We keep hearing from small machine shops, and from the integrators who equip them, that they want a six-axis robot arm to load a lathe or mill. I'd like one in our catalogue, at about 3,000 a year. It carries 8 kg and reaches 727 mm from the base axis to the centre of the wrist. The load's centre of gravity may lie 100 mm ahead of the tool flange and 50 mm off its axis. Include a small two-finger air gripper for round parts of 10 to 30 mm and up to 1.5 kg, on 6 bar. Parts go into a chuck, so it has to come back to the same spot within ±0.03 mm. No axis should be slower than 340°/s. It should swing 150° each way on its base and bend the wrist 110° each way with the gripper on.

It stands in coolant spray and chips, so the arm has to be IP67, from 0 to 45 °C. Two people lift it onto the table: 42 kg at most, gripper included. It bolts down with four M10 on a 160 × 160 mm square, and the tool flange is ISO 9409-1-31.5-4-M5. The controller is a separate box, giving 200 V and 1 kW. Users need two air lines out to the forearm and a dozen spare signal wires up to the elbow, with nothing outside to snag. If someone jogs one of the three big axes past its travel at the 250 mm/s teaching speed, it must come to rest unharmed. These customers have no service engineer, so after a repair they must find zero again with simple tools.

We have our own machining, painting and assembly, and the usual outside firms: foundries, forges, extruders, sheet-metal, plastics and rubber shops, heat treaters, platers, and the drive and pneumatics catalogues.

# The design

**Holding 8 kg at full stretch**

I make the two links nearly equal, so that the arm folds close to itself. The shoulder axis J2 lies 40 mm ahead of the base axis J1, the lower arm is 345 mm long, and the wrist centre lies 340 mm ahead of the elbow axis J3 and 40 mm above it. That gives 40 + 345 + √(340² + 40²) = 727 mm.

The worst holding case is the arm stretched level. At J2 the payload takes 8 × 9.81 × (0.345 + 0.342 + 0.085 + 0.100) = 68 N m. I estimate 64 N m more for the arm's own weight, so J2 must hold about 132 N m. At J3 the same sum gives 41 N m plus about 18. J4 and J5 see about 15 N m, and J6 sees 8 × 9.81 × 0.05 = 4 N m.

Planetary gearheads are the first candidate for the reducers. With 3 arc minutes of backlash the wrist would be loose by 727 × 0.00087 = 0.6 mm, against ±0.03 mm wanted. So all six joints get strain wave gears. J2 has a 600 W motor on its own axis: 1.91 N m × 100 at about 72% gives 137 N m, and 6,500 rpm gives 390°/s. J1 and J3 have 400 W motors and belts. J1 holds 76 N m and peaks at 170. J3 holds 63 N m, which is its reducer's limit. Three 150 W motors give J4 and J5 22 N m each and J6 12.5 N m. At top speed J2 turns its wave generator at 385 / 6 × 100 = 6,420 rpm, and J6 at 8,330. That is more than grease allows, so J2 to J6 run in oil.

J3's motor could sit on J3. I put it in the lower arm, 178 mm nearer to J2 along the arm, and drive J3 by a belt. The motor weighs 1.65 kg, so this saves 1.65 × 9.81 × 0.178 = 2.9 N m at J2, where only about 5 are left. It also leaves the elbow free for J4's motor and the wiring.

**A fork that the elbow can get into**

A one-sided lower arm would be simpler. But its middle would lie about 76 mm beside the load's plane, and the 18 kg beyond it would twist it with 13 N m. I use a fork instead: a cheek on each side of turret and elbow, joined by a closed box that also houses J3's motor. The far cheek carries both reducers' outputs, and the near one runs on thin section bearings. J1's peak of 170 N m, taken over about 144 mm between the bearings, loads the near J2 bearing with 1.2 kN; it is rated 9.4 kN. These bearings slide on their trunnions, so the reducers alone locate each joint sideways.

Turret and elbow measure 131 mm to the ends of their trunnions, and the fork's gap is 120 mm. A one-piece fork could not take them. The near cheek is therefore a separate support, held by six M6 that are tightened after both bearings have aligned it.

The seven pieces of the arm's frame, from the base to the wrist housing, are gravity die castings in A356, heat treated to T6, with walls of about 5 to 6 mm. At 3,000 a year metal dies are worth having over sand moulds. Pressure die casting would not take the sand cores that hollow out base, turret, elbow and forearm, and its trapped gas blisters in heat treatment. The covers need neither, so they are pressure die cast in A380, 3 mm thick. Motor plates and brackets are laser-cut steel; shafts, bearing stubs and the tool flange are turned.

**Two more axes in a slim wrist**

Motors on the wrist itself would each be 102 mm long, and the fork that holds the wrist is 69.5 mm wide inside. So both motors lie across the forearm, about 108 and 168 mm behind J5, with a belt under each side cover. One belt drives J5's reducer. The other turns a cross shaft on the J5 axis, and a pair of mitre gears takes that motion round the corner to J6, whose gear is built into the nose. J6's motor must therefore also turn when J5 moves.

The gripper is bought: two pistons of 16 mm, geared together. Its fingers open from 4 to 36 mm and have a V-groove for round work. At about 100 N a finger and a friction of 0.15 they hold 2 × 0.15 × 100 = 30 N, twice the weight of a 1.5 kg part. Gripper makers ask for about four times, as the arm also jerks the part, so the pistons must be 25 mm: 30 × (25 / 16)² = 73 N, from a larger gripper.

**Wires through joints that turn**

A hose pack outside would be easy to replace, but it snags and is ruled out. J1 and J4 have hollow reducers, and acetal tubes guide the harness through them. At J1 170° of twist is spread over 545 mm of loose wires. At J2 the harness winds onto the round case of the motor's brake, and at J3 onto a drum in the trunnion. It parts at plugs behind the turret's cover and the elbow's, so the forearm can be wired on the bench. Two air lines reach the forearm, and 17 user wires end at the elbow. Along the arm only the gripper's own hose runs outside, coiled, from the forearm to the gripper.

**Past the end of travel**

J1 to J3 each meet polyurethane buffers on 10 mm steel pins, less than 1° beyond their range. At 250 mm/s, about 0.28 rad/s at J1, the loaded arm of some 10 kg m² brings ½ × 10 × 0.28² = 0.4 J, which a buffer absorbs. J3's pin must also stand the drive's peak with the weight on top: (137 + 59) / 0.062 = 3.2 kN. Acting 7 mm above its seat, that bends the pin with 3,200 × 7 / 98 = 229 MPa. J2's pins are worse off: with the arm stretched out to the rear, (333 + 120) / 0.080 = 5.7 kN, which at 7.25 mm gives about 420 MPa. That may bend a soft pin, so all four are hardened dowels to ISO 8734, good for over 1,000 MPa. At J2 they sit 20 mm deep, and press the mouths of their holes with 5,700 / (10 × 20) + 6 × 5,700 × 17.25 / (10 × 20²) = 176 MPa. A356 in T6 yields at about 180 in plain tension, and bears more round a pin. Full speed is another matter. At 520°/s the payload alone brings about 90 J to J3, so pins are renewed and castings checked after such a crash. Whether the pins stop the arm at all at that speed is still to be worked out; if they don't, they must be thicker.

**Coolant**

Every joint has a sprung lip seal. The lower arm's covers have screws up to 179 mm apart, so they lie on soft nitrile foam, 3 mm squeezed to 2, with a steel ring at each screw to set the gap. Base and connector plates use the same joint. The smaller covers have 1 mm solid nitrile. A membrane vent keeps a cooling arm from sucking at its seals.

**Assembly and service**

The J1 reducer is screwed under the turret, and both go onto the base, with screws from below. Next come J1's motor and belt, J2's motor and reducer, and then the lower arm. The upper arm is built and run on the bench, bolted to the far cheek by J3's output, and enclosed by the support. The J3 drive, plates and covers follow. Belts are tightened by sliding the motor plates in slots. Each axis has a pair of 2 mm notches, and one blade dropped into both finds zero.

**Against the brief**

- Payload of 8 kg with the given offset: to be tested. By estimate J2 holds about 132 of its 137 N m and J3 59 of 63, and a heavier arm would use up that margin. Before release both sums must be redone with weighed parts and with the motors' torque in a closed arm at 45 °C; a joint that falls short needs a larger motor or reducer.
- Reach: met, 727 mm.
- Repeatability of ±0.03 mm: to be tested.
- Speed: met by the gearing; J2 is slowest at 385°/s, against 340 asked.
- Travel: met at the base, 170° each way for the 150° wanted. The wrist bends about 127° with the 16 mm gripper on. One scaled up for 25 mm pistons reaches 95 mm off the flange's axis with its fittings. At 110° it would still lie 109 × sin 70° − 95 × cos 70° = 70 mm from J5's level, and the forearm's skin only 51, so it keeps the 110° too.
- Gripper: range met, 4 to 36 mm between the fingers; grip missed, as 30 N is half of the 59 that makers ask for. A gripper with 25 mm pistons has to be picked, and its adapter, fingers and air fittings drawn to suit.
- Mass: to be weighed. 35.7 kg was planned with the gripper, and I now estimate nearer to 38. The larger gripper, scaled up from 0.42 kg, weighs about 0.42 × (25 / 16)³ = 1.6 kg, which makes 39 of the 42 allowed.
- IP67 from 0 to 45 °C: to be tested.
- 200 V: met, as all six motors are wound for it. 1 kW: to be tested, as the motors add up to 1,850 W and the cycle must keep the average down.
- Foot: met, with four 12 mm holes for M10 on 160 × 160 mm. Tool flange: met. Bolt circle, pin hole, 40 mm spigot and 20 mm centre recess follow the standard. The flange's face lies 85 mm from J5 for the recess's sake: at 80 the screw holes for J6's gear would reach 3 mm past the recess's floor and open into it. These 5 mm cost J2 and J3 5 × 0.08 = 0.4 N m each.
- Air lines and spare wires: met, two and 17. Nothing outside to snag: missed at the gripper, whose coiled hose hangs free from the forearm. Taking it inside would mean a new wrist with hollow gears: may it stay outside?
- Overrun at teaching speed: to be tested. By the sums above J2's pins, which are the worst loaded, hold, and so do their seats. J4 to J6 have no buffers and rely on the controller.
- Finding zero: the notches are there; how closely a blade restores it is to be tested.

Other weak spots: motors and reducers are ordered to my sizes, since stock flanged reducers of these torques are too large for these links. So your drive catalogues don't cover them: their makers must confirm sizes and ratings, or the links must grow. With J4 turned, the forearm comes close to the lower arm when J3's buffer is fully squeezed; the gap left there has to be worked out for every angle of J4, and J3's range cut if they touch. The air hoses bend a little tighter at J3 than is usual for them, so their loop must be drawn wider or a more supple hose picked.

The model that follows still has the 16 mm pistons, and they and the open checks above hold up its release; the hose awaits your answer.

design.py (build123d, millimetres) builds the pieces and their assembly, and ends with product, the parts list, where each made piece names the folder of its shop programs. Its other words: bodies: what moves as one, the first standing still; joins: how the copies of a body hold; joints: a tree, each at 0 in the pose drawn; stops: copies that meet at the end of a range; couples: gears, screws, belts and cables; cables: drawn only; order: each copy with the way it comes from, and how far; show: about six seconds of the product at work; stands: false if it is held, hung or bolted down; mounted: what a wall, door or bench holds; part_of: the larger machine; yearly: how many are made in a year; spec: the ratings, loads, sizes and flows of such a product; drives: what moves each axis; tools: tool points with their payload; unit: two parts of one bought reducer or screw; harnesses: wires and cables with their ends, holds and runs, cut to length; tolerances: datums, sizes and fits that matter, by piece. Part 1 of 5:

FILE: design.py
import functools
import math
from collections import namedtuple

from build123d import *
from build123d.topology import topo_explore_connected_faces


# ---------------------------------------------------------------- kinds of feature
# Heights (top, floor) are measured along the normal of the face that a feature is cut from.
MIDDLE = ((0, 0),)
Bore = namedtuple("Bore", "face d top floor spots lead island", defaults=(MIDDLE, 0, 0))
Tapped = namedtuple("Tapped", "face d top floor spots through pitch", defaults=(MIDDLE, False, 0))
Flat = namedtuple("Flat", "face size radius top floor spots", defaults=(MIDDLE,))
Belt = namedtuple("Belt", "pitch teeth driver driven")
Port = namedtuple("Port", "thread way")


def ring(circle, count, first=0):
    """Points evenly spaced on a bolt circle."""
    return [polar(circle / 2, first + 360 * k / count) for k in range(count)]


def polar(radius, angle):
    return radius * math.cos(math.radians(angle)), radius * math.sin(math.radians(angle))


def grid(xs, ys):
    return [(x, y) for x in xs for y in ys]


def turned_over(spots):
    """The same points, seen from the opposite face."""
    return [(x, -y) for x, y in spots]


def pitch_radius(pitch, teeth):
    return teeth * pitch / (2 * math.pi)


def centres(belt):
    """Distance between the pulleys at which the belt is taut."""
    r1, r2 = pitch_radius(belt.pitch, belt.driver), pitch_radius(belt.pitch, belt.driven)
    lean = 0
    for _ in range(6):
        span = (belt.pitch * belt.teeth - math.pi * (r1 + r2) - 2 * lean * (r1 - r2)) / (2 * math.cos(lean))
        lean = math.asin((r1 - r2) / span)
    return span


def facing(normal, origin=(0, 0, 0)):
    return Plane(origin, x_dir=(0, 1, 0) if normal[0] else (1, 0, 0), z_dir=normal)


def leaning(origin, angle):
    """A face that looks to the rear and up by the angle."""
    return facing((math.cos(math.radians(angle)), 0, math.sin(math.radians(angle))), origin)


def zero_mark(face, top, depth, radius, angle):
    """A notch in a rim, from the radius outward. A joint is at zero when one blade drops into both its notches."""
    return Flat(face, MARK[::-1] if angle % 180 else MARK, MARK[1] / 2, top, top - depth, [polar(radius + MARK[0] / 2, angle)])


def oil_ports(origin, angles, skin, room):
    """The plugs' threads and the ways that lead from them to a gear's oil room, square to the joint's axis."""
    return [Port(Tapped(leaning(origin, angle), OIL_PLUG, skin + 1, skin - OIL_PLUG - 2), Bore(leaning(origin, angle), OIL_WAY, skin + 1, room - 1)) for angle in angles]


UP, DOWN, NEAR, FAR = facing((0, 0, 1)), facing((0, 0, -1)), facing((0, -1, 0)), facing((0, 1, 0))
REAR, FRONT = facing((1, 0, 0)), facing((-1, 0, 0))
ON, UNDER = (Align.CENTER, Align.CENTER, Align.MIN), (Align.CENTER, Align.CENTER, Align.MAX)

# ---------------------------------------------------------------- axes and pose
SHOULDER_AHEAD, SHOULDER_HEIGHT = 40, 330
LOWER_ARM, ELBOW_RISE, FOREARM, FLANGE_REACH = 345, 40, 340, 85
POSE = {"J1": 0, "J2": -45.5, "J3": -45.5, "J4": 0, "J5": -90, "J6": 5}
RANGE = {"J1": (-170, 170), "J2": (-65, 145), "J3": (-70, 190), "J4": (-190, 190), "J5": (-135, 135), "J6": (-360, 360)}
J2_AT = (-SHOULDER_AHEAD, 0, SHOULDER_HEIGHT)

# ---------------------------------------------------------------- common sizes
WALL, COVER_WALL = 5.5, 3
DRAFT, STOCK, CORNER, LEAD = 1.5, 1.5, 3, 0.5
EDGE_BREAK = 0.3  # the castings' milled edges that a hand meets are broken by this much, and drawn square
SLIP = 0.03  # clearance off a pilot
SEAL_LEAD = (0.7, 1.3)  # depth and length of the cone that opens a seal's lip
TIGHT, SHAFT_TIGHT, WARM_TIGHT = 0.011, 0.004, 0.03  # interference of a bearing in its housing, on a shaft, and in aluminium beside motors
TRUNNION_SLIP, RING_TIGHT = 0.02, 0.05  # a trunnion slides in its bearing, and is tight in its seal ring
J2_RING_TIGHT = 0.08  # the large trunnion shrinks more in the cold than its steel ring
GASKET, SEAM = 1, 0.8  # nitrile sheet under the small covers, free and squeezed
FOAM, FOAM_SEAM = 3, 2  # closed-cell nitrile foam, soft enough for rims whose screws are far apart
GASKET_SPACER, FOAM_GRIP = (4.3, 7, FOAM_SEAM), 0.2  # pressed into a smaller hole in the foam at each screw, it sets the squeeze
LARGE_PLATE, PLATE, BRACKET_SHEET = 5, 4, 3  # motor plates, each as thick as its screws, and cable brackets
PITCH = {3: 0.5, 4: 0.7, 5: 0.8, 6: 1, 8: 1.25, 10: 1.5}
CLEAR = {3: 3.4, 4: 4.5, 5: 5.5, 6: 6.6}
HEAD = {3: (5.5, 2.5), 4: (7, 3), 5: (8.5, 4), 6: (10, 5), 8: (13, 6), 10: (16, 8)}  # ISO 4762: head, key
RECESS, COVER_BOSS, COVER_SEAT, RIM_STOCK = 8.5, 13, 5, 0.5  # round a cover screw's head; stock on a cover's rim
MARK = (9, 2)  # zero marks
OIL_PLUG, OIL_WAY = 6, 4
STOP_PIN, STOP_BEYOND = (10, 32), 0.6  # the pin in each buffer, and the degrees past a range at which a buffer is met
BUFFER_BORE = STOP_PIN[0] - 0.08  # as fitted; it is 9.5 when free

# ---------------------------------------------------------------- bought drive units
Motor = namedtuple("Motor", "frame flange stator brake length cap pilot circle screw holes shaft reach rotor pulley plate")
MOTOR_60 = Motor(60, 6, 62, 88, 110, 46, 50, 70, 5, 4, 14, 18, 32, 17, LARGE_PLATE)
MOTOR_40 = Motor(40, 4, 62, 84, 102, 34, 30, 46, 4, 2, 8, 11, 19, 10.2, PLATE)
MOTOR_60_LONG = MOTOR_60._replace(stator=80, brake=106, length=128)
# By the shaft's diameter: a hub sits on a key to DIN 6885, and a screw in the shaft's end clamps it against a shoulder.
ShaftEnd = namedtuple("ShaftEnd", "key key_length sunk shoulder hub screw screw_length washer washer_thick")
SHAFT_ENDS = {8: ShaftEnd(2, 6, 1.2, 10.5, 13, 3, 8, 11, 1), 12: ShaftEnd(4, 8, 2.5, 15, 19, 4, 10, 16, 1.5), 14: ShaftEnd(5, 12, 3, 17, 24, 5, 12, 19, 2)}
HUB_PLAY, HUB_PROUD, MOTOR_SHOULDER = 0.01, 0.5, 3
SOCKET_BLOCK, SOCKET_BACK, POWER_AT, ENCODER_AT = (10, 24, 14), 26, 5.5, -6
Compact = namedtuple("Compact", "size od ring collar length circle count screw out out_circle out_count out_screw bore disc seal shaft cam")
J2_UNIT = Compact(32, 112, 45, 52, 56, 101, 12, 5, 70, 56, 12, 6, 32, 18, (78, 5), 14, 17)  # full-length cup of 38
J3_UNIT = Compact(25, 85, 37, 43, 47, 76, 12, 4, 55, 44, 8, 5, 30, 15, (63, 5), 12, 13)  # full-length cup of 32
J5_UNIT = Compact(20, 70, 19, 23, 24, 62, 6, 3, 40, 32, 8, 3, 23, 10, (47, 4), 8, 7.5)  # short cup of 14, and therefore one size larger
CupSet = namedtuple("CupSet", "size od ring length circle count screw boss boss_thick bore out_circle out_count out_screw shaft cam")
J6_SET = CupSet(17, 60, 6.5, 27.9, 54, 12, 3, 27.2, 3.6, 11, 19, 6, 4, 8, 6.5)  # a full-length component set, built into the nose
Hollow = namedtuple("Hollow", "od flange circle screw body depth out_z bore shaft out out_circle collar in_circle end")
J1_UNIT = Hollow(147, 11, 132, 5, 115, 32.5, 25, 36, 44, 97, 72, 54, 44, 43)  # driven at the output's end
J4_UNIT = Hollow(84, 7, 74, 3, 64, 28.5, 20, 19, 24, 54, 40, 32, 25.5, -35.5)
J1_BELT, J3_BELT = Belt(5, 49, 22, 36), Belt(5, 94, 22, 20)
J4_BELT, J5_BELT, J6_BELT = Belt(3, 76, 44, 38), Belt(3, 112, 44, 36), Belt(3, 154, 48, 36)
BELT_WIDTH, PULLEY_WIDTH = 9, 11.4  # the belts, and the pulleys on the hollow units
PULLEY_TRACK, PULLEY_RIM = 9.8, {3: 0.5, 5: 0.8}  # keyed pulleys: room for the belt, and the flange or margin on each side by the pitch
TOOTH = {3: (0.38, 0.8, 1.15, 2.1), 5: (0.57, 1.17, 1.95, 3.4)}  # HTD: land, back, depth, width
MITRE_TEETH, MITRE_MODULE, MITRE_FACE, MITRE_HUB, MITRE_BACK = 20, 1, 4.5, 16, 20
MITRE_SHIM = (8.05, 14, 0.5)  # chosen from 0.3 to 0.7 to set each gear's mounting distance

# ---------------------------------------------------------------- base
FOOT, FOOT_THICK, FOOT_PITCH, RELIEF = 194, 18, 160, 8
FOOT_PAD = (41, 55)  # where the four pads begin
BASE_TOP, WAIST = 203, 83
FLARE = ((85.3, 175), (89.3, 145), (106, 92))
NOOK, NOOK_RADIUS = 57, 18  # the corners left free for the anchor bolts
DECK_TOP, DECK_UNDER, FLOOR_TOP, FLOOR_SEAT = 179, 169, 17, 9
HATCH, HATCH_NOSE, HATCH_HALF, HATCH_LAP = 58, 83, 41, 14  # opening in the floor, and the bottom plate's lap
PANEL = leaning((95, 0, 106), 4)
PANEL_SIZE, PANEL_AT, PANEL_THICK, PANEL_WINDOW, PANEL_WINDOW_AT = (109, 160), (0, -2), 4, (84, 128), (0, -5)
PANEL_FACE = FOAM_SEAM + PANEL_THICK
STOP_AT, STOP_SEAT, STOP_EAR, BUFFER = (91.5, 0), 9, 17, (15, 19, 17)
STOP_FLOOR, BOTTOM_SHEET = 3, 2  # metal under the stop pin, and the bottom plate

BASE_SOLE = Flat(DOWN, (FOOT + 60, FOOT + 30), 40, STOCK, 0)
ANCHOR_HOLES = Bore(DOWN, 12, 0, -FOOT_THICK, grid((-FOOT_PITCH / 2, FOOT_PITCH / 2), (-FOOT_PITCH / 2, FOOT_PITCH / 2)))
FOOT_DOWEL_HOLES = Bore(DOWN, 6, 0, -FOOT_THICK, grid((-64, 64), (-87, 87)))
HATCH_SEAT = Bore(DOWN, 146, -RELIEF, -FLOOR_SEAT)
HATCH_NOSE_SEAT = Flat(DOWN, (70, 108), 10, -RELIEF, -FLOOR_SEAT, [(-75, 0)])
HATCH_THREADS = Tapped(DOWN, 4, -FLOOR_SEAT, -FLOOR_SEAT - 7.5, [*(polar(65, a) for a in (-125, -75, -25, 25, 75, 125)), (-78, -46), (-88, 0), (-78, 46)])
BASE_RIM = Bore(UP, 204, BASE_TOP + STOCK, BASE_TOP)
J1_SEAL = (J1_UNIT.od, 157, 5)
J1_SEAL_SEAT = Bore(UP, J1_SEAL[1], BASE_TOP, BASE_TOP - J1_SEAL[2], lead=LEAD)
J1_WELL = Bore(UP, 150, J1_SEAL_SEAT.floor, DECK_TOP + 2)
J1_PILOT = Bore(UP, J1_UNIT.out, J1_WELL.floor, DECK_TOP)
J1_PASSAGE = Bore(UP, 58, DECK_TOP, DECK_UNDER - 1)
DECK_BACK_FACE = Bore(UP, 100, DECK_UNDER, DECK_UNDER - 3)
DECK_HOLES = Bore(UP, CLEAR[5], DECK_TOP, DECK_UNDER, ring(J1_UNIT.out_circle, 12))
PILLAR_THREADS = Tapped(UP, 5, DECK_TOP, DECK_UNDER, [polar(44.5, a) for a in (45, 105, 255, 315)], True)
STOP_HOLE = Bore(UP, STOP_PIN[0] - 0.02, BASE_TOP, BASE_TOP + BUFFER[2] - STOP_PIN[1], [STOP_AT], LEAD)
PANEL_SEAT = Flat(PANEL, (160, 186), 20, 12, 0, [(0, -14)])  # ends below the ear of the stop
PANEL_THREADS = Tapped(PANEL, 4, 0, -7.5, grid((-47.5, 47.5), [PANEL_AT[1] + y for y in (-73, 0, 73)]))
EARTH_TAB = (-50, -24, -77, -51)  # bonds the frame to the earth stud
FRAME_EARTH_FACE = Bore(PANEL, 20, 0, -9, [(-31, -58)])
FRAME_EARTH_THREAD = Tapped(PANEL, 4, FRAME_EARTH_FACE.floor, FRAME_EARTH_FACE.floor - 9, FRAME_EARTH_FACE.spots)
EARTH_WASHER = (4.3, 8, 0.5)
BASE_MARK = zero_mark(UP, BASE_TOP, 5, WAIST - 1.5, 90)
PILLAR, PILLAR_STUD = 30, 8
PILLAR_THREAD = Tapped(UP, 5, PILLAR, PILLAR - 11)
J1_PLATE_TOP = DECK_UNDER - PILLAR

# connector plate: heavy-duty size 10B cut-out, two air inlets, user socket, earth stud, vent, battery board
MAIN_AT, MAIN_CUTOUT, MAIN_BODY, MAIN_HIGH = (0, -26), (65, 35), (73, 43), 12
MAIN_SPOTS, MAIN_FLANGE = grid((-41.5, 41.5), (-16, 16)), 6  # the flange with its gasket
HOOD, GLAND_END, MAIN_CABLE = 62, 114, 22
LATCH, LATCH_RIB, HOOD_RIB = (-21, 21, 7, 46), (-0.6, 0.6, 12, 42), (-20, 20, 4, 38)
AIR_INLETS, USER_INLET, EARTH_AT = [(-29, 14), (-3, 14)], (26, 14), (24, -60)
BOARD, BOARD_THICK, BOARD_AT, BOARD_LIFT = (78, 30), 1.6, (0, 41.5), 10
BOARD_SPOTS, BOARD_CORNER, BATTERY_PLUG_AT = grid((-34.8, 34.8), (-10.8, 10.8)), 3, (0, -10.8)
CELL_AT, CELL_HOLES = (0, 5.2), ((-23.25, 6), (23.25, -6))
MAIN_THREADS = Tapped(UP, 4, PANEL_THICK, 0, [(x + MAIN_AT[0], y + MAIN_AT[1]) for x, y in MAIN_SPOTS], True)
AIR_INLET_THREADS = Tapped(UP, 12, PANEL_THICK, 0, AIR_INLETS, True, 1)
USER_INLET_THREAD = Tapped(UP, 14, PANEL_THICK, 0, [USER_INLET], True, 1)
EARTH_THREAD = Tapped(UP, 4, PANEL_THICK, 0, [EARTH_AT], True)
VENT_THREAD = Tapped(UP, 6, PANEL_THICK, 0, [(0, 46)], True, 0.75)  # a membrane lets the dry rooms breathe, so that cooling sucks at no seal
STANDOFF_THREAD = Tapped(UP, 3, BOARD_LIFT, BOARD_LIFT - 4.2)
STANDOFF_HOLES = Bore(UP, 4.2, PANEL_THICK, 0, [(x + BOARD_AT[0], y + BOARD_AT[1]) for x, y in BOARD_SPOTS])

# ---------------------------------------------------------------- turret
TURRET_FOOT = DECK_TOP + J1_UNIT.out_z
RING_TOP, LEDGE, DOME, DOME_TURN = 250, 254, 150, 48
HEAD_RADIUS, HALF = 68, 58  # HALF: half the width of turret and elbow
LUG_REACH, LUG_TOP, LUG_HALF = 101, 229, 5.5
SIDE_PAD, SIDE_PAD_HEIGHT, SIDE_PAD_FACE = (42, 22), 235, 85
TRUNNION_END = 73
J2_FAR, J2_NEAR = facing((0, 1, 0), J2_AT), facing((0, -1, 0), J2_AT)
J2_SEAT, J2_MOTOR_SEAT, J2_MOTOR_TURN = 29, 21, -30
J2_BEARING, J3_BEARING, J5_BEARING = (100, 116, 8), (50, 65, 7), (40, 52, 7)  # bore, outside, width
SEAL_RING_WALL, SEAL_RING_GAP = 2.5, 0.5  # hardened tracks of the trunnions' seals, which end just short of the bearings
J2_SEAL, J3_SEAL = ((bore + 2 * SEAL_RING_WALL, outside, 4) for bore, outside, _ in (J2_BEARING, J3_BEARING))
J2_STOP_RADIUS, J2_STOP_ANGLES, J2_BUFFER = 80, (15, -5), (20, 12)  # on the lower arm
TURRET_LID = leaning((58, 0, 311), 26)
TURRET_LID_OUTLINE = ((0, -25, 30), (-28, -3, 65), (0, 28, 26), (28, -3, 65))
TURRET_LID_HIGH, TURRET_WINDOW = 9, (48, 58)

TURRET_SOLE = Flat(DOWN, (270, 200), 40, 3 - TURRET_FOOT, -TURRET_FOOT, [(-10, 0)])
J1_BORE = Bore(DOWN, J1_UNIT.body, -TURRET_FOOT, -TURRET_FOOT - 13, lead=LEAD)
J1_THREADS = Tapped(DOWN, 5, -TURRET_FOOT, -TURRET_FOOT - 12, ring(J1_UNIT.circle, 12), True)
TURRET_FAR_FACE = Bore(J2_FAR, 134, HALF + STOCK, HALF)
J2_POCKET = Bore(J2_FAR, J2_UNIT.od, HALF, J2_SEAT, lead=LEAD)
J2_MOTOR_PILOT = Bore(J2_FAR, MOTOR_60.pilot, J2_SEAT, J2_MOTOR_SEAT - 2)
J2_THREADS = Tapped(J2_FAR, 5, J2_SEAT, J2_MOTOR_SEAT - STOCK, ring(J2_UNIT.circle, J2_UNIT.count), True)
J2_MOTOR_THREADS = Tapped(J2_FAR, 5, J2_SEAT, J2_MOTOR_SEAT - STOCK, ring(MOTOR_60.circle, 4, 45 + J2_MOTOR_TURN), True)
J2_TRUNNION_TIP = Bore(J2_NEAR, 112, TRUNNION_END + STOCK, TRUNNION_END)
J2_TRUNNION = Bore(J2_NEAR, 138, TRUNNION_END, HALF, lead=LEAD, island=J2_BEARING[0] - TRUNNION_SLIP)
J2_TRUNNION_BORE = Bore(J2_NEAR, 92, TRUNNION_END, HALF - 8, lead=1)
J2_MOTOR_FACE = Bore(J2_NEAR, 82, STOCK - J2_MOTOR_SEAT, -J2_MOTOR_SEAT)
SIDE_PAD_THREADS = [Tapped(facing((0, side, 0), (0, 0, SIDE_PAD_HEIGHT)), 5, SIDE_PAD_FACE, SIDE_PAD_FACE - 8, [(-12.5, 0), (12.5, 0)]) for side in (-1, 1)]
TURRET_LID_SEAT = Flat(TURRET_LID, (100, 136), 20, STOCK, 0)
TURRET_LID_THREADS = Tapped(TURRET_LID, 4, 0, -8, [(-15, 37), (15, 37), (-19, -36), (19, -36)])
TURRET_J1_MARK, TURRET_J2_MARK = zero_mark(DOWN, -TURRET_FOOT, 5, WAIST - 1.5, 270), zero_mark(J2_FAR, HALF, 5, 63.5, 180)
J2_PORTS = oil_ports((-SHOULDER_AHEAD, (J2_SEAT + J2_MOTOR_SEAT) / 2, SHOULDER_HEIGHT), (105, 225), HEAD_RADIUS - 1, MOTOR_60.pilot / 2)
J1_TUBE, J1_TUBE_FLANGE, J1_TUBE_SPOTS = (30, 26, 106, 2), (60, 3), ring(51, 3, 30)  # outside, bore, length, taper
J1_TUBE_ROOT = 1.5  # radius between tube and flange
J1_TUBE_HOLES = Bore(UP, CLEAR[3], J1_TUBE_FLANGE[1], 0, J1_TUBE_SPOTS)
TURRET_BRACKET_AT, PLUG_BRACKET_AT, BASE_BRACKET_AT = (-1, -37), (40, -10.5), (38, -3)

# ---------------------------------------------------------------- lower arm: x from J2 to J3, y to the rear, z to the far side
ARM_OUTLINE = ((0, 0, 67), (124, -113, -100), (222, -163, -150), (LOWER_ARM, 0, 50), (203, -186, 280), (132, -286, 380))
ARM_SCREWS = [(42, -38), (-7, 56), (156, -3), (156, 84), (295, -23), (332, 51)]
ARM_HUBS = [(MIDDLE, 127), ([(LOWER_ARM, 0)], 97)]
CHEEK_IN, CHEEK_FLOOR, CHEEK_OUT, ARM_COVER = 60, 65, 92, 20
BOX = (103, 224, -11, 92)  # from, to, front, rear
BOX_EASE = 4.5  # the box's front falls back toward J2, and clears the turret's lug while the forward buffer yields
BOX_END, BOX_FLANGE, BOX_WINDOW = 59, 10, (32, 46)
BOX_SCREWS = [*grid((122, 205), (8, 73)), (171, 6), (169, 72)]  # tightened once both trunnion bearings have aligned the support
J3_SEAT, J3_HUB, J3_PLATE, J3_MOTOR_REAR = 31, 87, 82, 40
J3_MOTOR_AT = (LOWER_ARM - math.sqrt(centres(J3_BELT) ** 2 - J3_MOTOR_REAR**2), J3_MOTOR_REAR)
J3_PLATE_SLOTS, J3_STUB_FLANGE = grid((-68, 68), (-22, 22)), 2
BOX_WINDOW_AT, BOX_RELIEF_AT, TIE_MOUNTS = (197, 40), (144, 40), [(140, 40), (166, 40)]
LOOP_MOUNT_AT, LOOP_MOUNT_TOP, LOOP_MOUNT_TURN = (270, 59), 82, -12  # holds the standing end of the cable loop of J3
# The stop of J3: a buffer on the elbow swings round the far cheek's end, and lands in a pocket of its front or its rear edge
J3_STOP_RADIUS, J3_STOP_BEYOND, J3_BUFFER = 62, 0.8, J2_BUFFER
J3_STOP_RISE, J3_MARK_DROP = 6, 20  # degrees of the buffer above, and of the zero marks below, the forearm's direction
J3_STOP_PLAY, J3_STOP_SWEEP = 1.5, 35  # room beside and over the buffer, and the degrees over which a pocket runs out
J3_STOP_ENDS = {side: J3_STOP_RISE - 90 + end + side * J3_STOP_BEYOND for side, end in zip((-1, 1), RANGE["J3"])}
J3_STOP_BACKING = ([(LOWER_ARM + x, y) for x, y in (polar(J3_STOP_RADIUS, angle) for angle in J3_STOP_ENDS.values())], J3_BUFFER[0] + 2 * WALL)

ARM_SEAM = Flat(UP, (500, 200), 40, CHEEK_OUT + STOCK, CHEEK_OUT, [(164, 14)])
ARM_COVER_THREADS = Tapped(UP, 4, CHEEK_OUT, CHEEK_OUT - 8.5, ARM_SCREWS)
J2_HUB_HOLES = Bore(UP, CLEAR[J2_UNIT.out_screw], CHEEK_OUT, J2_SEAT + J2_UNIT.length - STOCK, ring(J2_UNIT.out_circle, J2_UNIT.out_count))
J3_HUB_FACE = Bore(UP, 60, J3_HUB + STOCK, J3_HUB, [(LOWER_ARM, 0)])
J3_HUB_HOLES = Bore(facing((0, 0, 1), (LOWER_ARM, 0, 0)), CLEAR[5], J3_HUB, J3_SEAT + J3_UNIT.length - STOCK, ring(J3_UNIT.out_circle, J3_UNIT.out_count))
J3_PLATE_THREADS = Tapped(UP, 5, J3_PLATE, J3_PLATE - 9.5, [(J3_MOTOR_AT[0] + x, J3_MOTOR_AT[1] + y) for x, y in J3_PLATE_SLOTS])
J3_PLATE_SEATS = Bore(UP, 20, J3_PLATE + STOCK, J3_PLATE, J3_PLATE_THREADS.spots)
# The J2 recess clears the ring screws' heads and is deeper only round the collar, so that the cover's threads stay blind
J2_RECESS = Bore(DOWN, J2_UNIT.od + 2, -CHEEK_IN, -J2_SEAT - J2_UNIT.ring - J2_UNIT.screw - 1)
J2_COLLAR_RECESS = Bore(DOWN, 94, J2_RECESS.floor, -J2_SEAT - J2_UNIT.collar - 1)
J2_PILOT = Bore(DOWN, J2_UNIT.out, J2_COLLAR_RECESS.floor, -J2_SEAT - J2_UNIT.length, lead=LEAD)
J3_RECESS = Bore(DOWN, J3_UNIT.od + 2, -CHEEK_IN, -J3_SEAT - J3_UNIT.collar - 1, [(LOWER_ARM, 0)])
J3_PILOT = Bore(DOWN, J3_UNIT.out, J3_RECESS.floor, -J3_SEAT - J3_UNIT.length - J3_STUB_FLANGE, [(LOWER_ARM, 0)], LEAD)
J3_STUB_BORE = Bore(DOWN, J3_UNIT.bore + 2, J3_PILOT.floor, -J3_HUB - STOCK, [(LOWER_ARM, 0)])
BOX_FACE = Flat(DOWN, (190, 140), 40, BOX_END + STOCK, BOX_END, [(164, -40)])
BOX_THREADS = Tapped(DOWN, 6, BOX_END, BOX_END - BOX_FLANGE, turned_over(BOX_SCREWS), True)
J2_STOP_SPOTS, J2_HUB_HOLE = [polar(J2_STOP_RADIUS, angle) for angle in J2_STOP_ANGLES], 40
J2_STOP_HOLES = Bore(DOWN, STOP_HOLE.d, -CHEEK_IN, J2_BUFFER[1] - STOP_PIN[1] - CHEEK_IN, turned_over(J2_STOP_SPOTS), LEAD)
ARM_MARKS = [zero_mark(DOWN, -CHEEK_IN, 5, 63.5, 90), zero_mark(Plane(DOWN.location * Pos(LOWER_ARM, 0) * Rot(Z=J3_MARK_DROP)), -CHEEK_IN, 5, 47, 90)]

SUPPORT_SEAM = Flat(DOWN, ARM_SEAM.size, 40, CHEEK_OUT + STOCK, CHEEK_OUT, turned_over(ARM_SEAM.spots))
SUPPORT_COVER_THREADS = Tapped(DOWN, 4, CHEEK_OUT, CHEEK_OUT - 8.5, turned_over(ARM_SCREWS))
SUPPORT_SEATS = Bore(DOWN, 12, 69, 68, turned_over(BOX_SCREWS))
TIE_MOUNT_THREADS = Tapped(DOWN, 4, 69, BOX_END, turned_over(TIE_MOUNTS), True)
LOOP_MOUNT_THREAD = Tapped(DOWN, 4, LOOP_MOUNT_TOP, LOOP_MOUNT_TOP - 9, turned_over([LOOP_MOUNT_AT]))
SUPPORT_FACE = Flat(UP, BOX_FACE.size, 40, STOCK - BOX_END, -BOX_END, turned_over(BOX_FACE.spots))
SUPPORT_HOLES = Bore(UP, CLEAR[6], -BOX_END, -69, BOX_SCREWS)
J2_BEARING_SEAT = Bore(UP, J2_BEARING[1] - WARM_TIGHT, -CHEEK_IN, -TRUNNION_END, lead=LEAD)
J2_BEARING_RELIEF = Bore(UP, J2_BEARING[1] - 5, -TRUNNION_END, -TRUNNION_END - 1)
J3_BEARING_SEAT = Bore(UP, J3_BEARING[1] - WARM_TIGHT, -CHEEK_IN, -TRUNNION_END, [(LOWER_ARM, 0)], LEAD)
J3_BEARING_RELIEF = Bore(UP, J3_BEARING[1] - 5, -TRUNNION_END, -TRUNNION_END - 1, [(LOWER_ARM, 0)])

# Input shafts and their stubs; lengths count from the joint's middle. The seal runs on the spacer between the bearings:
# the inner bearing is open to the gear's oil, and the outer one, beside the belt, is sealed and greased
Spindle = namedtuple("Spindle", "d start collar inner outer end bearings seal")
BEARING_6901, OPEN_688, SEALED_688 = (12, 24, 6), (8, 16, 4), (8, 16, 5)
J3_SPINDLE = Spindle(12, 32.5, (15, 2), 46, 90, 100, (BEARING_6901, BEARING_6901), (15, 22, 5))
WRIST_SPINDLE = Spindle(8, 11, (10, 1.5), 22, 46, 55, (OPEN_688, SEALED_688), (10, 14, 3))
J6_SPINDLE = WRIST_SPINDLE._replace(outer=42.5, end=51.5, bearings=(OPEN_688, OPEN_688))  # oil at both ends, and no seal
INNER, OUTER = 0, 1
Stub = namedtuple("Stub", "spindle unit seat flange thick")
J3_STUB, J5_STUB = Stub(J3_SPINDLE, J3_UNIT, J3_SEAT + J3_UNIT.length, 54, J3_STUB_FLANGE), Stub(WRIST_SPINDLE, J5_UNIT, 42, 40, 2.5)

# ---------------------------------------------------------------- elbow: origin on J3
BARREL, NECK, NECK_END, NECK_ROOT = 57.5, 48.5, 73, 59
ELBOW_OUTLINE, ELBOW_SIDE = ((0, 0, 54), (100, -44, 10), (100, 30, 10), (-43, 30, 10)), 56
SADDLE = (-49, 4, 44, 93)  # from, to, half width at the top, height
SADDLE_FLAP, SADDLE_SIDE = ((-44, 47, 4), (-1, 47, 4), (-1, 72, 4), (-44, 57, 4)), 57
POST_AT, POST_SPAN, POST, POST_TOP = -32, 82, 19, 103
USER_OUTLET, USER_SEAT = (24, 0), 99
ELBOW_LID = leaning((67, 0, 0), 13)
# the rear cover's sections: height, half width, bottom, its corner, top, its corner, share of the wall that is taken in height
ELBOW_LID_ROWS = ((0, 56.5, -54, 7, 99.5, 55, 0.2), (10, 55, -51, 10, 96, 52, 0.3), (20, 52, -44, 14, 87, 47, 0.5),
                  (30, 46.5, -32, 18, 73, 39, 0.7), (38, 38, -14, 19, 56, 29, 0.85), (43, 26, 6, 14, 39, 16, 1))
ELBOW_LID_SCREWS = [(-24, 86), (24, 86), (-47, -45), (47, -45)]
ELBOW_LID_RIBS, ELBOW_LID_RIB = range(44, 73, 7), (26, 3.5, 1.2)
J4_FRONT, J4_SEAT = facing((-1, 0, 0), (0, 0, ELBOW_RISE)), 65
J4_PLATE_SEAT, J4_MOTOR_ASIDE = -16, -3
J4_MOTOR_AT = (J4_MOTOR_ASIDE, ELBOW_RISE - math.sqrt(centres(J4_BELT) ** 2 - J4_MOTOR_ASIDE**2))
J3_STOP_AT, J3_EAR_HALF = polar(J3_STOP_RADIUS, 180 + J3_STOP_RISE), 14  # an ear on the neck's far side holds the stop pin
J3_STOP_EAR = (-NECK_END - STOCK, -44, J3_STOP_AT[1] - J3_EAR_HALF, J3_STOP_AT[1] + J3_EAR_HALF)  # its front is faced with the neck

ELBOW_FAR_FACE = Bore(FAR, 110, HALF + STOCK, HALF)
J3_POCKET = Bore(FAR, J3_UNIT.od, HALF, J3_SEAT, lead=LEAD)
J3_THREADS = Tapped(FAR, 4, J3_SEAT, J3_SEAT - 9, ring(J3_UNIT.circle, J3_UNIT.count, 15), True)
J3_SUMP = Bore(FAR, 30, J3_SEAT, J3_SEAT - 6)  # clears the wave generator's screw
J3_STOP_SEAT = Bore(FAR, 38, HALF + STOCK, HALF, [J3_STOP_AT])
J3_STOP_HOLE = Bore(FAR, STOP_HOLE.d, HALF, HALF + J3_BUFFER[1] - STOP_PIN[1], [J3_STOP_AT], LEAD)
J3_PORTS = oil_ports((0, J3_SUMP.floor + OIL_WAY / 2 + 0.2, 0), (210, 270), ELBOW_OUTLINE[0][2] - 1, J3_SUMP.d / 2)
J3_TRUNNION_TIP = Bore(NEAR, 62, TRUNNION_END + STOCK, TRUNNION_END)
J3_TRUNNION = Bore(NEAR, 110, TRUNNION_END, HALF, lead=LEAD, island=J3_BEARING[0] - TRUNNION_SLIP)
J3_TRUNNION_BORE = Bore(NEAR, 42, TRUNNION_END, HALF - 8)
J3_TRUNNION_MOUTH = Bore(NEAR, 42.5, TRUNNION_END, TRUNNION_END - 8, lead=LEAD)  # the drum is free here, and does not swell the bearing's seat
# The harness leaves a drum on the trunnion through a gap, is tied there, and winds onto the drum as J3 turns
DRUM, DRUM_BORE, DRUM_START, DRUM_END, DRUM_TIE_ANGLE = 46, 38, 52, 107, 18
DRUM_GAP = Flat(UP, (36, 36), 6, DRUM_END, 81, [(14, -18)])
DRUM_TIE_HOLE = Bore(Plane(Rot(Z=DRUM_TIE_ANGLE) * REAR.location), 4, DRUM / 2, DRUM_BORE / 2 - 1, [(0, 88)])
NECK_FACE = Bore(J4_FRONT, 154, NECK_END + STOCK, NECK_END - 0.5)
J4_WELL = Bore(J4_FRONT, J4_UNIT.od + 1, NECK_FACE.floor, J4_SEAT)
J4_BORE = Bore(J4_FRONT, J4_UNIT.body, J4_SEAT, J4_SEAT - J4_UNIT.depth - 1, lead=LEAD)
J4_THREADS = Tapped(J4_FRONT, 3, J4_SEAT, J4_SEAT - 8.5, ring(J4_UNIT.circle, 12))
ELBOW_SEAM = Flat(ELBOW_LID, (150, 220), 40, STOCK, 0, [(0, 22)])
ELBOW_LID_THREADS = Tapped(ELBOW_LID, 4, 0, -8, ELBOW_LID_SCREWS)
J4_PLATE_THREADS = Tapped(REAR, 5, J4_PLATE_SEAT, J4_PLATE_SEAT - 13.5, [(-33, -19), (-33, 6)])
J4_PLATE_SEATS = Bore(REAR, 16, J4_PLATE_SEAT + STOCK, J4_PLATE_SEAT, J4_PLATE_THREADS.spots)
POST_THREADS = Tapped(UP, 6, POST_TOP - 1, POST_TOP - 10, [(POST_AT, -POST_SPAN / 2), (POST_AT, POST_SPAN / 2)])
POST_FACES = Bore(UP, 28, POST_TOP + 1, POST_TOP - 1, POST_THREADS.spots)
USER_FACE = Bore(UP, 36, USER_SEAT + STOCK, USER_SEAT, [USER_OUTLET])
USER_THREAD = Tapped(UP, 14, USER_SEAT, USER_SEAT - 9, [USER_OUTLET], True, 1)
ELBOW_J3_MARK = zero_mark(Plane(FAR.location * Rot(Z=-J3_MARK_DROP)), HALF, 5, 47, 180)
ELBOW_J4_MARK = zero_mark(J4_FRONT, NECK_FACE.floor, 6, NECK - 1.5, 180)
J4_TUBE, J4_TUBE_HEAD, J4_TUBE_FLANGE = (18.4, 16, 75, 0.8), 28, (33, 2.2)  # outside, bore, length, taper
J4_TUBE_FLAT = 15.8  # keeps the gate's mark off the seat

# ---------------------------------------------------------------- forearm: origin at the wrist's centre
FOREARM_OUTLINE = ((0, 0, 42.5), (100, 99.5, 150), (280, -40, 10), (280, 40, 10), (100, -99.5, 150))
FOREARM_SIDE, CROWN = 44, 4.5
ROOT, ROOT_END = 48, FOREARM - NECK_END - 0.5
ROOT_BLEND = ((170, 65.5), (206, 60.3), (246, ROOT))
FORK_HALF, FORK_DEPTH = 37, 78
FORK_BOSS, FORK_GROOVE, FORK_NEAR = 82, 30.5, 32.5  # a cored boss inside the near cheek takes its seal; the nose swings round it
FORK_POCKET, FORK_WEB = (33, 73, -28, 28), 5
J4_FACE = FOREARM - J4_SEAT - J4_UNIT.out_z
ROOT_WALL, ACCESS_CAP = 7, (50, 5)
SIDE_COVER_OUTLINE = ((0, 0, 38), (100, 104, 150), (174, 54, 100), (232, -8, 18), (232, 8, 18), (174, -54, 100), (100, -104, 150))
SIDE_COVER, SIDE_COVER_CREASE, SIDE_COVER_SLOPE = 19.2, 198, 10
SIDE_COVER_SCREWS = [(19, -31), (19, 31), (111, -39), (111, 39), (243, 0)]
SIDE_COVER_PADS, PAD_SIZE, PAD_HOLES, PAD_THICK = ((37, 20.4), (228, 16.4)), (38, 18), (-10, 10), 5.6  # place and height
WRIST_PLATE_SLOTS = grid((-21, 21), (-28, 28))
FOREARM_BRACKET_AT, AIR_OUTLETS = (213, -17), [(190, -10), (196, 10)]

SEAM_END = 252
FOREARM_FACES = [Flat(face, (344, 130), 20, FOREARM_SIDE + 4.5, FOREARM_SIDE, [(SEAM_END - 172, 0)]) for face in (NEAR, FAR)]
FOREARM_GROOVES = [Flat(face, (4, 80), 2, ROOT, 35, [(SEAM_END + 0.5, 0)]) for face in (NEAR, FAR)]
SIDE_COVER_THREADS = [Tapped(face, 4, FOREARM_SIDE, FOREARM_SIDE - 8, SIDE_COVER_SCREWS) for face in (NEAR, FAR)]
WRIST_PLATE_THREADS = [Tapped(facing((0, side, 0), (centres(belt), 0, 0)), 4, FOREARM_SIDE, FOREARM_SIDE - 7, WRIST_PLATE_SLOTS, True)
                       for side, belt in ((-1, J6_BELT), (1, J5_BELT))]
PAD_THREADS = [Tapped(DOWN, 4, PAD_THICK - top, -top, grid([x], PAD_HOLES), True) for x, top in SIDE_COVER_PADS]
FOREARM_BRACKET_THREAD = Tapped(FAR, 5, FOREARM_SIDE, FOREARM_SIDE - 7, turned_over([FOREARM_BRACKET_AT]), True)
J5_STUB_SEAT = Bore(FAR, J5_STUB.flange + 1, FOREARM_SIDE, J5_STUB.seat)
J5_STUB_HOLES = Bore(FAR, CLEAR[3], J5_STUB.seat, FORK_HALF - 1, ring(J5_UNIT.out_circle, J5_UNIT.out_count))
J5_BEARING_SEAT = Bore(NEAR, J5_BEARING[1] - WARM_TIGHT, FOREARM_SIDE, FOREARM_SIDE - J5_BEARING[2], lead=LEAD)
J5_SEAL_SEAT = Bore(NEAR, J5_UNIT.seal[0], J5_BEARING_SEAT.floor, FORK_NEAR - 2, lead=0.3)
J5_STUB_BORE = Bore(NEAR, J5_UNIT.bore, 1 - FORK_HALF, -FOREARM_SIDE)
FORK_GAP = Flat(UP, (140, FORK_HALF + FORK_NEAR), 10, 52, -52, [(FORK_DEPTH - 70, (FORK_HALF - FORK_NEAR) / 2)])
ACCESS_SEAT = Bore(FRONT, ACCESS_CAP[0], 1 - FORK_DEPTH, -FORK_DEPTH - ACCESS_CAP[1])
ACCESS = ACCESS_SEAT.d - 2 * STOCK
AIR_FACES = Bore(UP, 16, 52, 49, AIR_OUTLETS)
AIR_THREADS = Tapped(UP, 10, AIR_FACES.floor, 43, AIR_OUTLETS, True, 1)
ROOT_FACE = Bore(REAR, 106, ROOT_END + STOCK, ROOT_END)
ROOT_WELL = Bore(REAR, 82, ROOT_END, J4_FACE + 9)
J4_SEAL = (J4_UNIT.body, 72, 4)
J4_SEAL_SEAT = Bore(REAR, J4_SEAL[1], ROOT_WELL.floor, ROOT_WELL.floor - J4_SEAL[2], lead=LEAD)
J4_RECESS = Bore(REAR, J4_UNIT.body + 1.5, J4_SEAL_SEAT.floor, J4_FACE + 2)
J4_PILOT = Bore(REAR, J4_UNIT.out, J4_RECESS.floor, J4_FACE, lead=0.3)
J4_TUBE_SEAT = Bore(REAR, J4_TUBE_FLANGE[0] - 0.08, J4_FACE, J4_FACE - J4_TUBE_FLANGE[1])
J4_TUBE_BORE = Bore(REAR, J4_TUBE_HEAD, J4_TUBE_SEAT.floor, J4_FACE - ROOT_WALL - 1)
ROOT_BACK_FACE = Bore(REAR, 47, J4_FACE - ROOT_WALL, J4_FACE - ROOT_WALL - 3)
ROOT_HOLES = Bore(REAR, CLEAR[3], J4_FACE, J4_FACE - ROOT_WALL, ring(J4_UNIT.out_circle, 12))
FOREARM_J4_MARK, FOREARM_J5_MARK = zero_mark(REAR, ROOT_END, 6, ROOT - 1.5, 180), zero_mark(UP, 41, 2.7, FORK_HALF - MARK[0] / 2, 90)

# ---------------------------------------------------------------- wrist: origin at its centre
WRIST_OUTLINE, WRIST_HALF, WRIST_END = ((0, 0, 39.5), (-26, -34.5, 7), (26, -34.5, 7)), 35, 39.5
WRIST_NEAR, WRIST_RIB = FORK_NEAR - 1.5, (-38, -28, -34, -24)
QUILL = 23
J5_SEAT = FORK_HALF - J5_UNIT.length
NOSE = ((31.5, WRIST_END), (31.5, 44), (36, 51.5), (36, 68), (35, 70))  # radius, distance from J5
J6_SEAT = J6_SPINDLE.outer
# The flange's bearing lies round the gear's cup. A nut clamps its inner ring, and a threaded ring, which takes the seal, its outer one
J6_BEARING, J6_BEARING_AT, J6_SEAL = (50, 66, 8), 55.5, (53, 61, 4)
J6_BEARING_END = J6_BEARING_AT + J6_BEARING[2]
RING_PITCH, RING_THREAD, RING_THREAD_FROM, NOSE_END = 0.75, 68, 65, 71
FLANGE_NUT = (55, 3)
RING_NOTCHES = [Flat(UP, (6, 3), 1.5, NOSE_END, NOSE[-1][1], [(side * (RING_THREAD / 2 + 0.5), 0)]) for side in (-1, 1)]  # for a face spanner
NUT_NOTCHES = [Flat(UP, (9, 3), 1.5, FLANGE_NUT[1], FLANGE_NUT[1] - 1, [(side * (FLANGE_NUT[0] + J6_BEARING[0]) / 4, 0)]) for side in (-1, 1)]
WRIST_FACES = [Flat(face, (130, 110), 40, side + STOCK, side) for face, side in ((NEAR, WRIST_NEAR), (FAR, WRIST_HALF))]
J5_POCKET = Bore(FAR, J5_UNIT.od, WRIST_HALF, J5_SEAT, lead=LEAD)
J5_THREADS = Tapped(FAR, 3, J5_SEAT, J5_SEAT - 7, ring(J5_UNIT.circle, J5_UNIT.count))
WRIST_CROSS_BORE = Bore(FAR, QUILL, J5_SEAT, -WRIST_NEAR)
TRUNNION_THREADS = Tapped(NEAR, 3, WRIST_NEAR, WRIST_NEAR - 9, ring(31.5, 6))
WRIST_END_FACE = Flat(DOWN, (150, 80), 40, WRIST_END + 2, WRIST_END)
NOSE_BORE = Bore(DOWN, QUILL, WRIST_END, 0, lead=LEAD)
# One ring of screws holds the J6 circular spline and the nose; the two places under the J5 reducer stay empty
NOSE_THREADS = Tapped(DOWN, J6_SET.screw, WRIST_END, WRIST_END - 7.3, ring(J6_SET.circle, J6_SET.count, -45)[:-2])
NOSE_HOLES = Bore(UP, CLEAR[J6_SET.screw], J6_SEAT, WRIST_END, NOSE_THREADS.spots)
# One oil room serves J5 and the mitre gears, and a way from each of its ports leads to J6
WRIST_PORTS = oil_ports((0, 0, 0), (0, 180), WRIST_OUTLINE[0][2] - 0.5, QUILL / 2)
J6_OIL_WAYS = Bore(DOWN, OIL_WAY + 1, WRIST_END, -3, [(-16.5, 0), (16.5, 0)])
NOSE_OIL_WAYS = Bore(UP, J6_OIL_WAYS.d, J6_SEAT, WRIST_END, J6_OIL_WAYS.spots)
WRIST_MARK, NOSE_MARK = zero_mark(FAR, WRIST_HALF, 5, 37.3, 180), zero_mark(UP, NOSE[-1][1], 6, 35.2, 90)
TRUNNION_FLANGE, TRUNNION_FLOAT = 43.5, 0.3
TRUNNION_HOLES = Bore(UP, CLEAR[3], WRIST_SPINDLE.outer, WRIST_NEAR, TRUNNION_THREADS.spots)
TRUNNION_RECESSES = Bore(UP, 6, WRIST_SPINDLE.outer, WRIST_SPINDLE.outer - 3, TRUNNION_THREADS.spots)

FLANGE, FLANGE_CIRCLE, FLANGE_RECESS, FLANGE_SHOULDER = 40, 31.5, 20, 73
FLANGE_BACK, FLANGE_BELL = J6_SEAT + J6_SET.length, 45  # floor and bore of the bell round the cup; its holes are blind, as there is oil behind them
FLANGE_THREADS = Tapped(UP, 5, FLANGE_REACH, FLANGE_REACH - 6.8, ring(FLANGE_CIRCLE, 4, 45))

FLANGE_PIN_HOLE = Bore(UP, 5, FLANGE_REACH, FLANGE_REACH - 6, [(FLANGE_CIRCLE / 2, 0)])
CUP_THREADS = Tapped(DOWN, J6_SET.out_screw, -FLANGE_BACK, -FLANGE_BACK - 6.5, ring(J6_SET.out_circle, J6_SET.out_count, 30))
CUP_CLAMP, CUP_PILOT = 3, 2  # a ring under the screws' heads, whose spigot centres the cup in the flange
CUP_CLAMP_HOLES = Bore(UP, CLEAR[J6_SET.out_screw], CUP_CLAMP, 0, CUP_THREADS.spots)
FLANGE_MARK = zero_mark(UP, FLANGE_REACH, FLANGE_REACH - FLANGE_SHOULDER - 1, FLANGE / 2 - 1, 90)

# ---------------------------------------------------------------- gripper; lengths count from J5
ADAPTER, ADAPTER_STEP, ADAPTER_NECK, ADAPTER_END = 62, 95, 46, 109
GRIPPER, GRIPPER_PORTS, GRIPPER_CAP = (50, 100, 22), (-14, 14), 6  # the sensor grooves are left off
JAW, JAW_OPEN, JAW_STROKE = (26, 26, 8), 12, (-10, 6)
PINION, PINION_JOURNAL = 7, Bore(UP, 3.03, 7.5, 2.5)  # keeps the jaws in step
FINGER_FOOT, FINGER_BLADE, FINGER_LENGTH = 8, (16, 8), 48
FINGER_VEE_AT, FINGER_VEE = 39, 3  # a groove that keeps round work from swivelling
JAW_FACE = ADAPTER_END + GRIPPER[2] + JAW[2]
ADAPTER_HOLES = Bore(UP, CLEAR[5], ADAPTER_END, FLANGE_REACH, FLANGE_THREADS.spots)
ADAPTER_RECESSES = Bore(UP, 10, ADAPTER_END, FLANGE_REACH + 14.5, FLANGE_THREADS.spots)
ADAPTER_THREADS = Tapped(UP, 5, ADAPTER_END, ADAPTER_END - 10, [(-18, 0), (18, 0)])
FLANGE_DOWEL = (4.99, 10)  # h8: it slides in the flange, and is tight in the adapter
ADAPTER_PIN_HOLE = Bore(DOWN, 4.96, -FLANGE_REACH, -FLANGE_REACH - 6, FLANGE_PIN_HOLE.spots)
FINGER_HOLES = Bore(UP, CLEAR[4], FINGER_FOOT, 0, [(-8, 18), (8, 18)])
FINGER_TIP_HOLE = Bore(NEAR, 2, 0, -FINGER_BLADE[1], [(0, FINGER_VEE_AT)])
GRIPPER_RECESSES = Bore(UP, 9.2, GRIPPER[2], GRIPPER[2] - 5, ADAPTER_THREADS.spots)
GRIPPER_THREADS = Tapped(FAR, 5, GRIPPER[1] / 2, GRIPPER[1] / 2 - 6, grid(GRIPPER_PORTS, [-GRIPPER[2] / 2]))
JAW_THREADS = Tapped(UP, 4, 0, -5.5, FINGER_HOLES.spots)
ELBOW_FITTING = (13, 17)  # height and reach of a push-in elbow
COIL_HOSE, COIL_D, COIL_TURNS = 3, 19, 31

# motor plates, in their motors' coordinates: slots, the way these run, screw
Slots = namedtuple("Slots", "spots angle screw")
J1_SLOTS = Slots([(y, -centres(J1_BELT) - x) for x, y in PILLAR_THREADS.spots], 90, 5)
J3_SLOTS = Slots(J3_PLATE_SLOTS, 0, 5)
J4_SLOTS = Slots([(z - J4_MOTOR_AT[1], y - J4_MOTOR_AT[0]) for y, z in J4_PLATE_THREADS.spots], 0, 5)
WRIST_SLOTS = Slots([(y, x) for x, y in WRIST_PLATE_SLOTS], 90, 4)
BELT_TAKE_UP = 2.5  # the driven pulleys have no flanges, so that the belts slide on
BASE_BRACKET_THREAD = Tapped(UP, 5, LARGE_PLATE, 0, [(BASE_BRACKET_AT[1], -centres(J1_BELT) - BASE_BRACKET_AT[0])], True)

# cable brackets: height of the leg and width of its head
BRACKET_WIDTH, BRACKET_FOOT, BRACKET_HOLE, BRACKET_HEAD, BRACKET_CORNER = 12, 19, 12, 10, 2
CABLE_BRACKET, ELBOW_BRACKET, FOREARM_BRACKET = (65, 26), (54, BRACKET_WIDTH), (49, 22)
BRACKET_SCREW_HOLE = Bore(UP, CLEAR[5], BRACKET_SHEET, 0)
TIE_MOUNT = (22, 14, 8)

# The harnesses part at two brackets, behind the turret's cover and behind the elbow's: plug housings snap into their windows
Cutout = namedtuple("Cutout", "plug at size")
PLUG_BRACKET, PLUG_BRACKET_PLATE, PLUG_TIE_SLOT = (85, 30), 75, Cutout(None, (9.5, 76), (3, 6))
TURRET_PLUGS = {"power": Cutout("Micro-Fit 2x12", (-7, 35), (7.2, 37.2)), "signal": Cutout("DF11 28", (6, 53), (5.3, 30.3)), "user": Cutout("DF11 18", (6, 24), (5.3, 20.3))}
ELBOW_PLUG_PLATE, ELBOW_PILLAR_STUD = (-9, 16.5, -43.5, 14), 14
ELBOW_PLUGS = {"motors": Cutout("Micro-Fit 2x6", (3.75, -36.5), (19.2, 7.2)), "encoders": Cutout("DF11 14", (3.75, -27), (16.3, 5.3))}
UNION, UNION_ENDS = (8, 0.75), (-10, 16)  # thread, and both mouths from the face that it is screwed against
TURRET_UNIONS = Tapped(REAR, UNION[0], BRACKET_HOLE, BRACKET_HOLE - BRACKET_SHEET, [(-7, 75), (-7, 62)], True, UNION[1])
ELBOW_UNIONS = Tapped(UP, UNION[0], BRACKET_SHEET, 0, [(-2, -16.5), (9.5, -16.5)], True, UNION[1])


# ================================================================ shared features
def wrap(circles, inset=0):
    """The outline that runs anticlockwise round circles (x, y, radius); a negative radius is a hollow."""
    rounds = [(Vector(x, y), r - inset) for x, y, r in circles]
    normals = [math.degrees(math.atan2(b.Y - a.Y, b.X - a.X) - math.acos((ra - rb) / (b - a).length))
               for (a, ra), (b, rb) in zip(rounds, rounds[1:] + rounds[:1])]
    with BuildSketch() as outline:
        with BuildLine():
            for k, (centre, radius) in enumerate(rounds):
                turn = (normals[k] - normals[k - 1]) % 360 - (360 if radius < 0 else 0)
                arc = ThreePointArc([centre + polar(radius, normals[k - 1] + turn * share) for share in (0, 0.5, 1)])
                after, its_radius = rounds[(k + 1) % len(rounds)]
                Line(arc @ 1, after + polar(its_radius, normals[k]))
        make_face()
    face = outline.face()
    return face if face.normal_at().Z > 0 else -face


def corners(x0, x1, y0, y1, radius, upper=None):
    """The circles of a rounded rectangle, for wrap."""
    upper = upper or radius
    return ((x0 + radius, y0 + radius, radius), (x1 - radius, y0 + radius, radius), (x1 - upper, y1 - upper, upper), (x0 + upper, y1 - upper, upper))


def window(size, radius, at=(0, 0)):
    return corners(at[0] - size[0] / 2, at[0] + size[0] / 2, at[1] - size[1] / 2, at[1] + size[1] / 2, radius)


def pad(face, circles, start, end, inset=0, edge=0, draft=DRAFT):
    """An outline raised from one height to another, with draft and a rounded far edge."""
    way = face.z_dir * math.copysign(1, end - start)
    with BuildPart() as raised:
        section = face.offset(start) * wrap(circles, inset)
        extrude(section if end > start else -section, abs(end - start), taper=draft)
        if edge:
            fillet(raised.faces().sort_by(Axis((0, 0, 0), way))[-1].edges(), edge)
    return raised.part


def spun(*points):
    """A body of revolution about z through (radius, z); a group of three points is an arc."""
    runs = [p if isinstance(p[0], tuple) else (p,) for p in points]
    with BuildPart() as body:
        with BuildSketch(Plane.XZ):
            with BuildLine():
                for run, following in zip(runs, runs[1:] + runs[:1]):
                    if len(run) == 3:
                        ThreePointArc(*run)
                    if math.dist(run[-1], following[0]) > 1e-6:
                        Line(run[-1], following[0])
            make_face()
        revolve(axis=Axis.Z)
    return body.part


def bosses(face, spots, d, start, end, mode=Mode.ADD, edge=0):
    """Round bosses with draft, or cast pockets when subtracted."""
    tip = d / 2 - abs(end - start) * math.tan(math.radians(DRAFT))
    cone = spun((0, start), (d / 2, start), (tip, end), (0, end))
    if edge:
        cone = cone.fillet(edge, cone.edges().filter_by(GeomType.CIRCLE).sort_by(SortBy.RADIUS)[:1])
    add([face * Pos(spot) * cone for spot in spots], mode=mode)


def machine(*cuts):
    """Takes faces, bores and tapped holes out of the piece that is being built."""
    for cut in cuts:
        if isinstance(cut, Flat):
            with BuildSketch(Plane.XY.offset(cut.floor)) as area:
                RectangleRounded(*cut.size, min(cut.radius, min(cut.size) / 2 - 0.01))
            tool = extrude(area.sketch, cut.top - cut.floor + 0.01, mode=Mode.PRIVATE)
        elif isinstance(cut, Tapped):
            pitch, r = cut.pitch or PITCH[cut.d], cut.d / 2
            runout = [] if cut.through else [(r - pitch / 2, cut.floor), (r - pitch / 2, cut.floor - 2 * pitch)]
            tool = spun((0, cut.top), (r, cut.top), (r, cut.floor), *runout, (0, runout[-1][1] if runout else cut.floor))
        elif cut.island:
            r = cut.island / 2
            tool = spun((r - cut.lead, cut.top), (cut.d / 2, cut.top), (cut.d / 2, cut.floor), (r, cut.floor), (r, cut.top - cut.lead))
        else:
            r = cut.d / 2
            tool = spun((0, cut.top), (r + cut.lead, cut.top), (r, cut.top - cut.lead), (r, cut.floor), (0, cut.floor))
        add([cut.face * Pos(spot) * tool for spot in cut.spots], mode=Mode.SUBTRACT)


def blend(piece, radius, where):
    """Rounds the inside corners whose middles meet a condition."""
    def hollow(edge):
        normals = [Face(face).normal_at(edge @ 0.5) for face in topo_explore_connected_faces(edge, piece.part)]
        return normals[0].get_angle(normals[-1]) > 30 and piece.solid().is_inside(edge @ 0.5 + (normals[0] - normals[-1]).normalized() * 0.3)

    fillet([edge for edge in piece.edges() if where(*edge @ 0.5) and hollow(edge)], radius)


def keep_between(face, low, high):
    split(bisect_by=face.offset(high), keep=Keep.BOTTOM)
    split(bisect_by=face.offset(low), keep=Keep.TOP)


# ================================================================ base
def base_body(inset, low, high):
    """The flaring column: round at the top, square at the foot, with the connector box behind and a nook at each corner."""
    with BuildPart() as body:
        add(spun((0, low), (125, low), (125 - inset, 50), tuple((r - inset, z) for r, z in FLARE[::-1]), (WAIST - inset, BASE_TOP + STOCK), (0, BASE_TOP + STOCK)))
        add(pad(UP, window((FOOT - 0.6, FOOT - 0.6), 20), RELIEF, BASE_TOP + 5, inset, draft=4.1), mode=Mode.INTERSECT)
        box = corners(-62, 62, -110, 90, 22)
        add(pad(PANEL, box, -45, -11 if inset else STOCK, inset, draft=0))
        nook = pad(UP, corners(NOOK - 3.4 - inset, 170, NOOK - 3.4 - inset, 170, NOOK_RADIUS + 3 + inset), BASE_TOP + 10, 0, draft=0.9)
        add([Rot(Z=turn) * nook for turn in (0, 90, 180, 270)], mode=Mode.SUBTRACT)
        keep_between(UP, low + 0.5, high)
        if not inset:
            fillet([edge for edge in body.edges() if FLOOR_TOP < (edge @ 0.5).Z < 190 and min(abs((edge @ 0.5).X), abs((edge @ 0.5).Y)) > 50], 4)
    return body.part


def hatch_outline(margin):
    with BuildSketch() as outline:
        Circle(HATCH + margin)
        add(wrap(corners(-HATCH_NOSE, 0, -HATCH_HALF, HATCH_HALF, 7), -min(margin, 12)))
    return outline.sketch


@functools.cache
def base_skin():
    with BuildPart() as skin:
        add(base_body(0, RELIEF + 2, BASE_TOP + 5))
        add(pad(UP, window((FOOT, FOOT), 12), RELIEF, FOOT_THICK, edge=1.5))
        blend(skin, 2, lambda x, y, z: abs(z - FOOT_THICK) < 0.1 and max(abs(x), abs(y)) < 90)
        for x, y in grid((-1, 1), (-1, 1)):
            (x0, x1), (y0, y1) = sorted((x * FOOT_PAD[0], x * FOOT / 2)), sorted((y * FOOT_PAD[1], y * FOOT / 2))
            add(pad(UP, corners(x0, x1, y0, y1, 12), RELIEF, -STOCK))
        add(pad(UP, corners(70, STOP_AT[0] + STOP_SEAT, -STOP_EAR, STOP_EAR, STOP_SEAT), STOP_HOLE.floor - STOP_FLOOR, BASE_TOP + STOCK))  # seat of the J1 stop
        bosses(UP, MIDDLE, J1_WELL.d - 2 * STOCK, BASE_TOP + 2, J1_WELL.floor + STOCK, Mode.SUBTRACT, 2)
    return skin.part
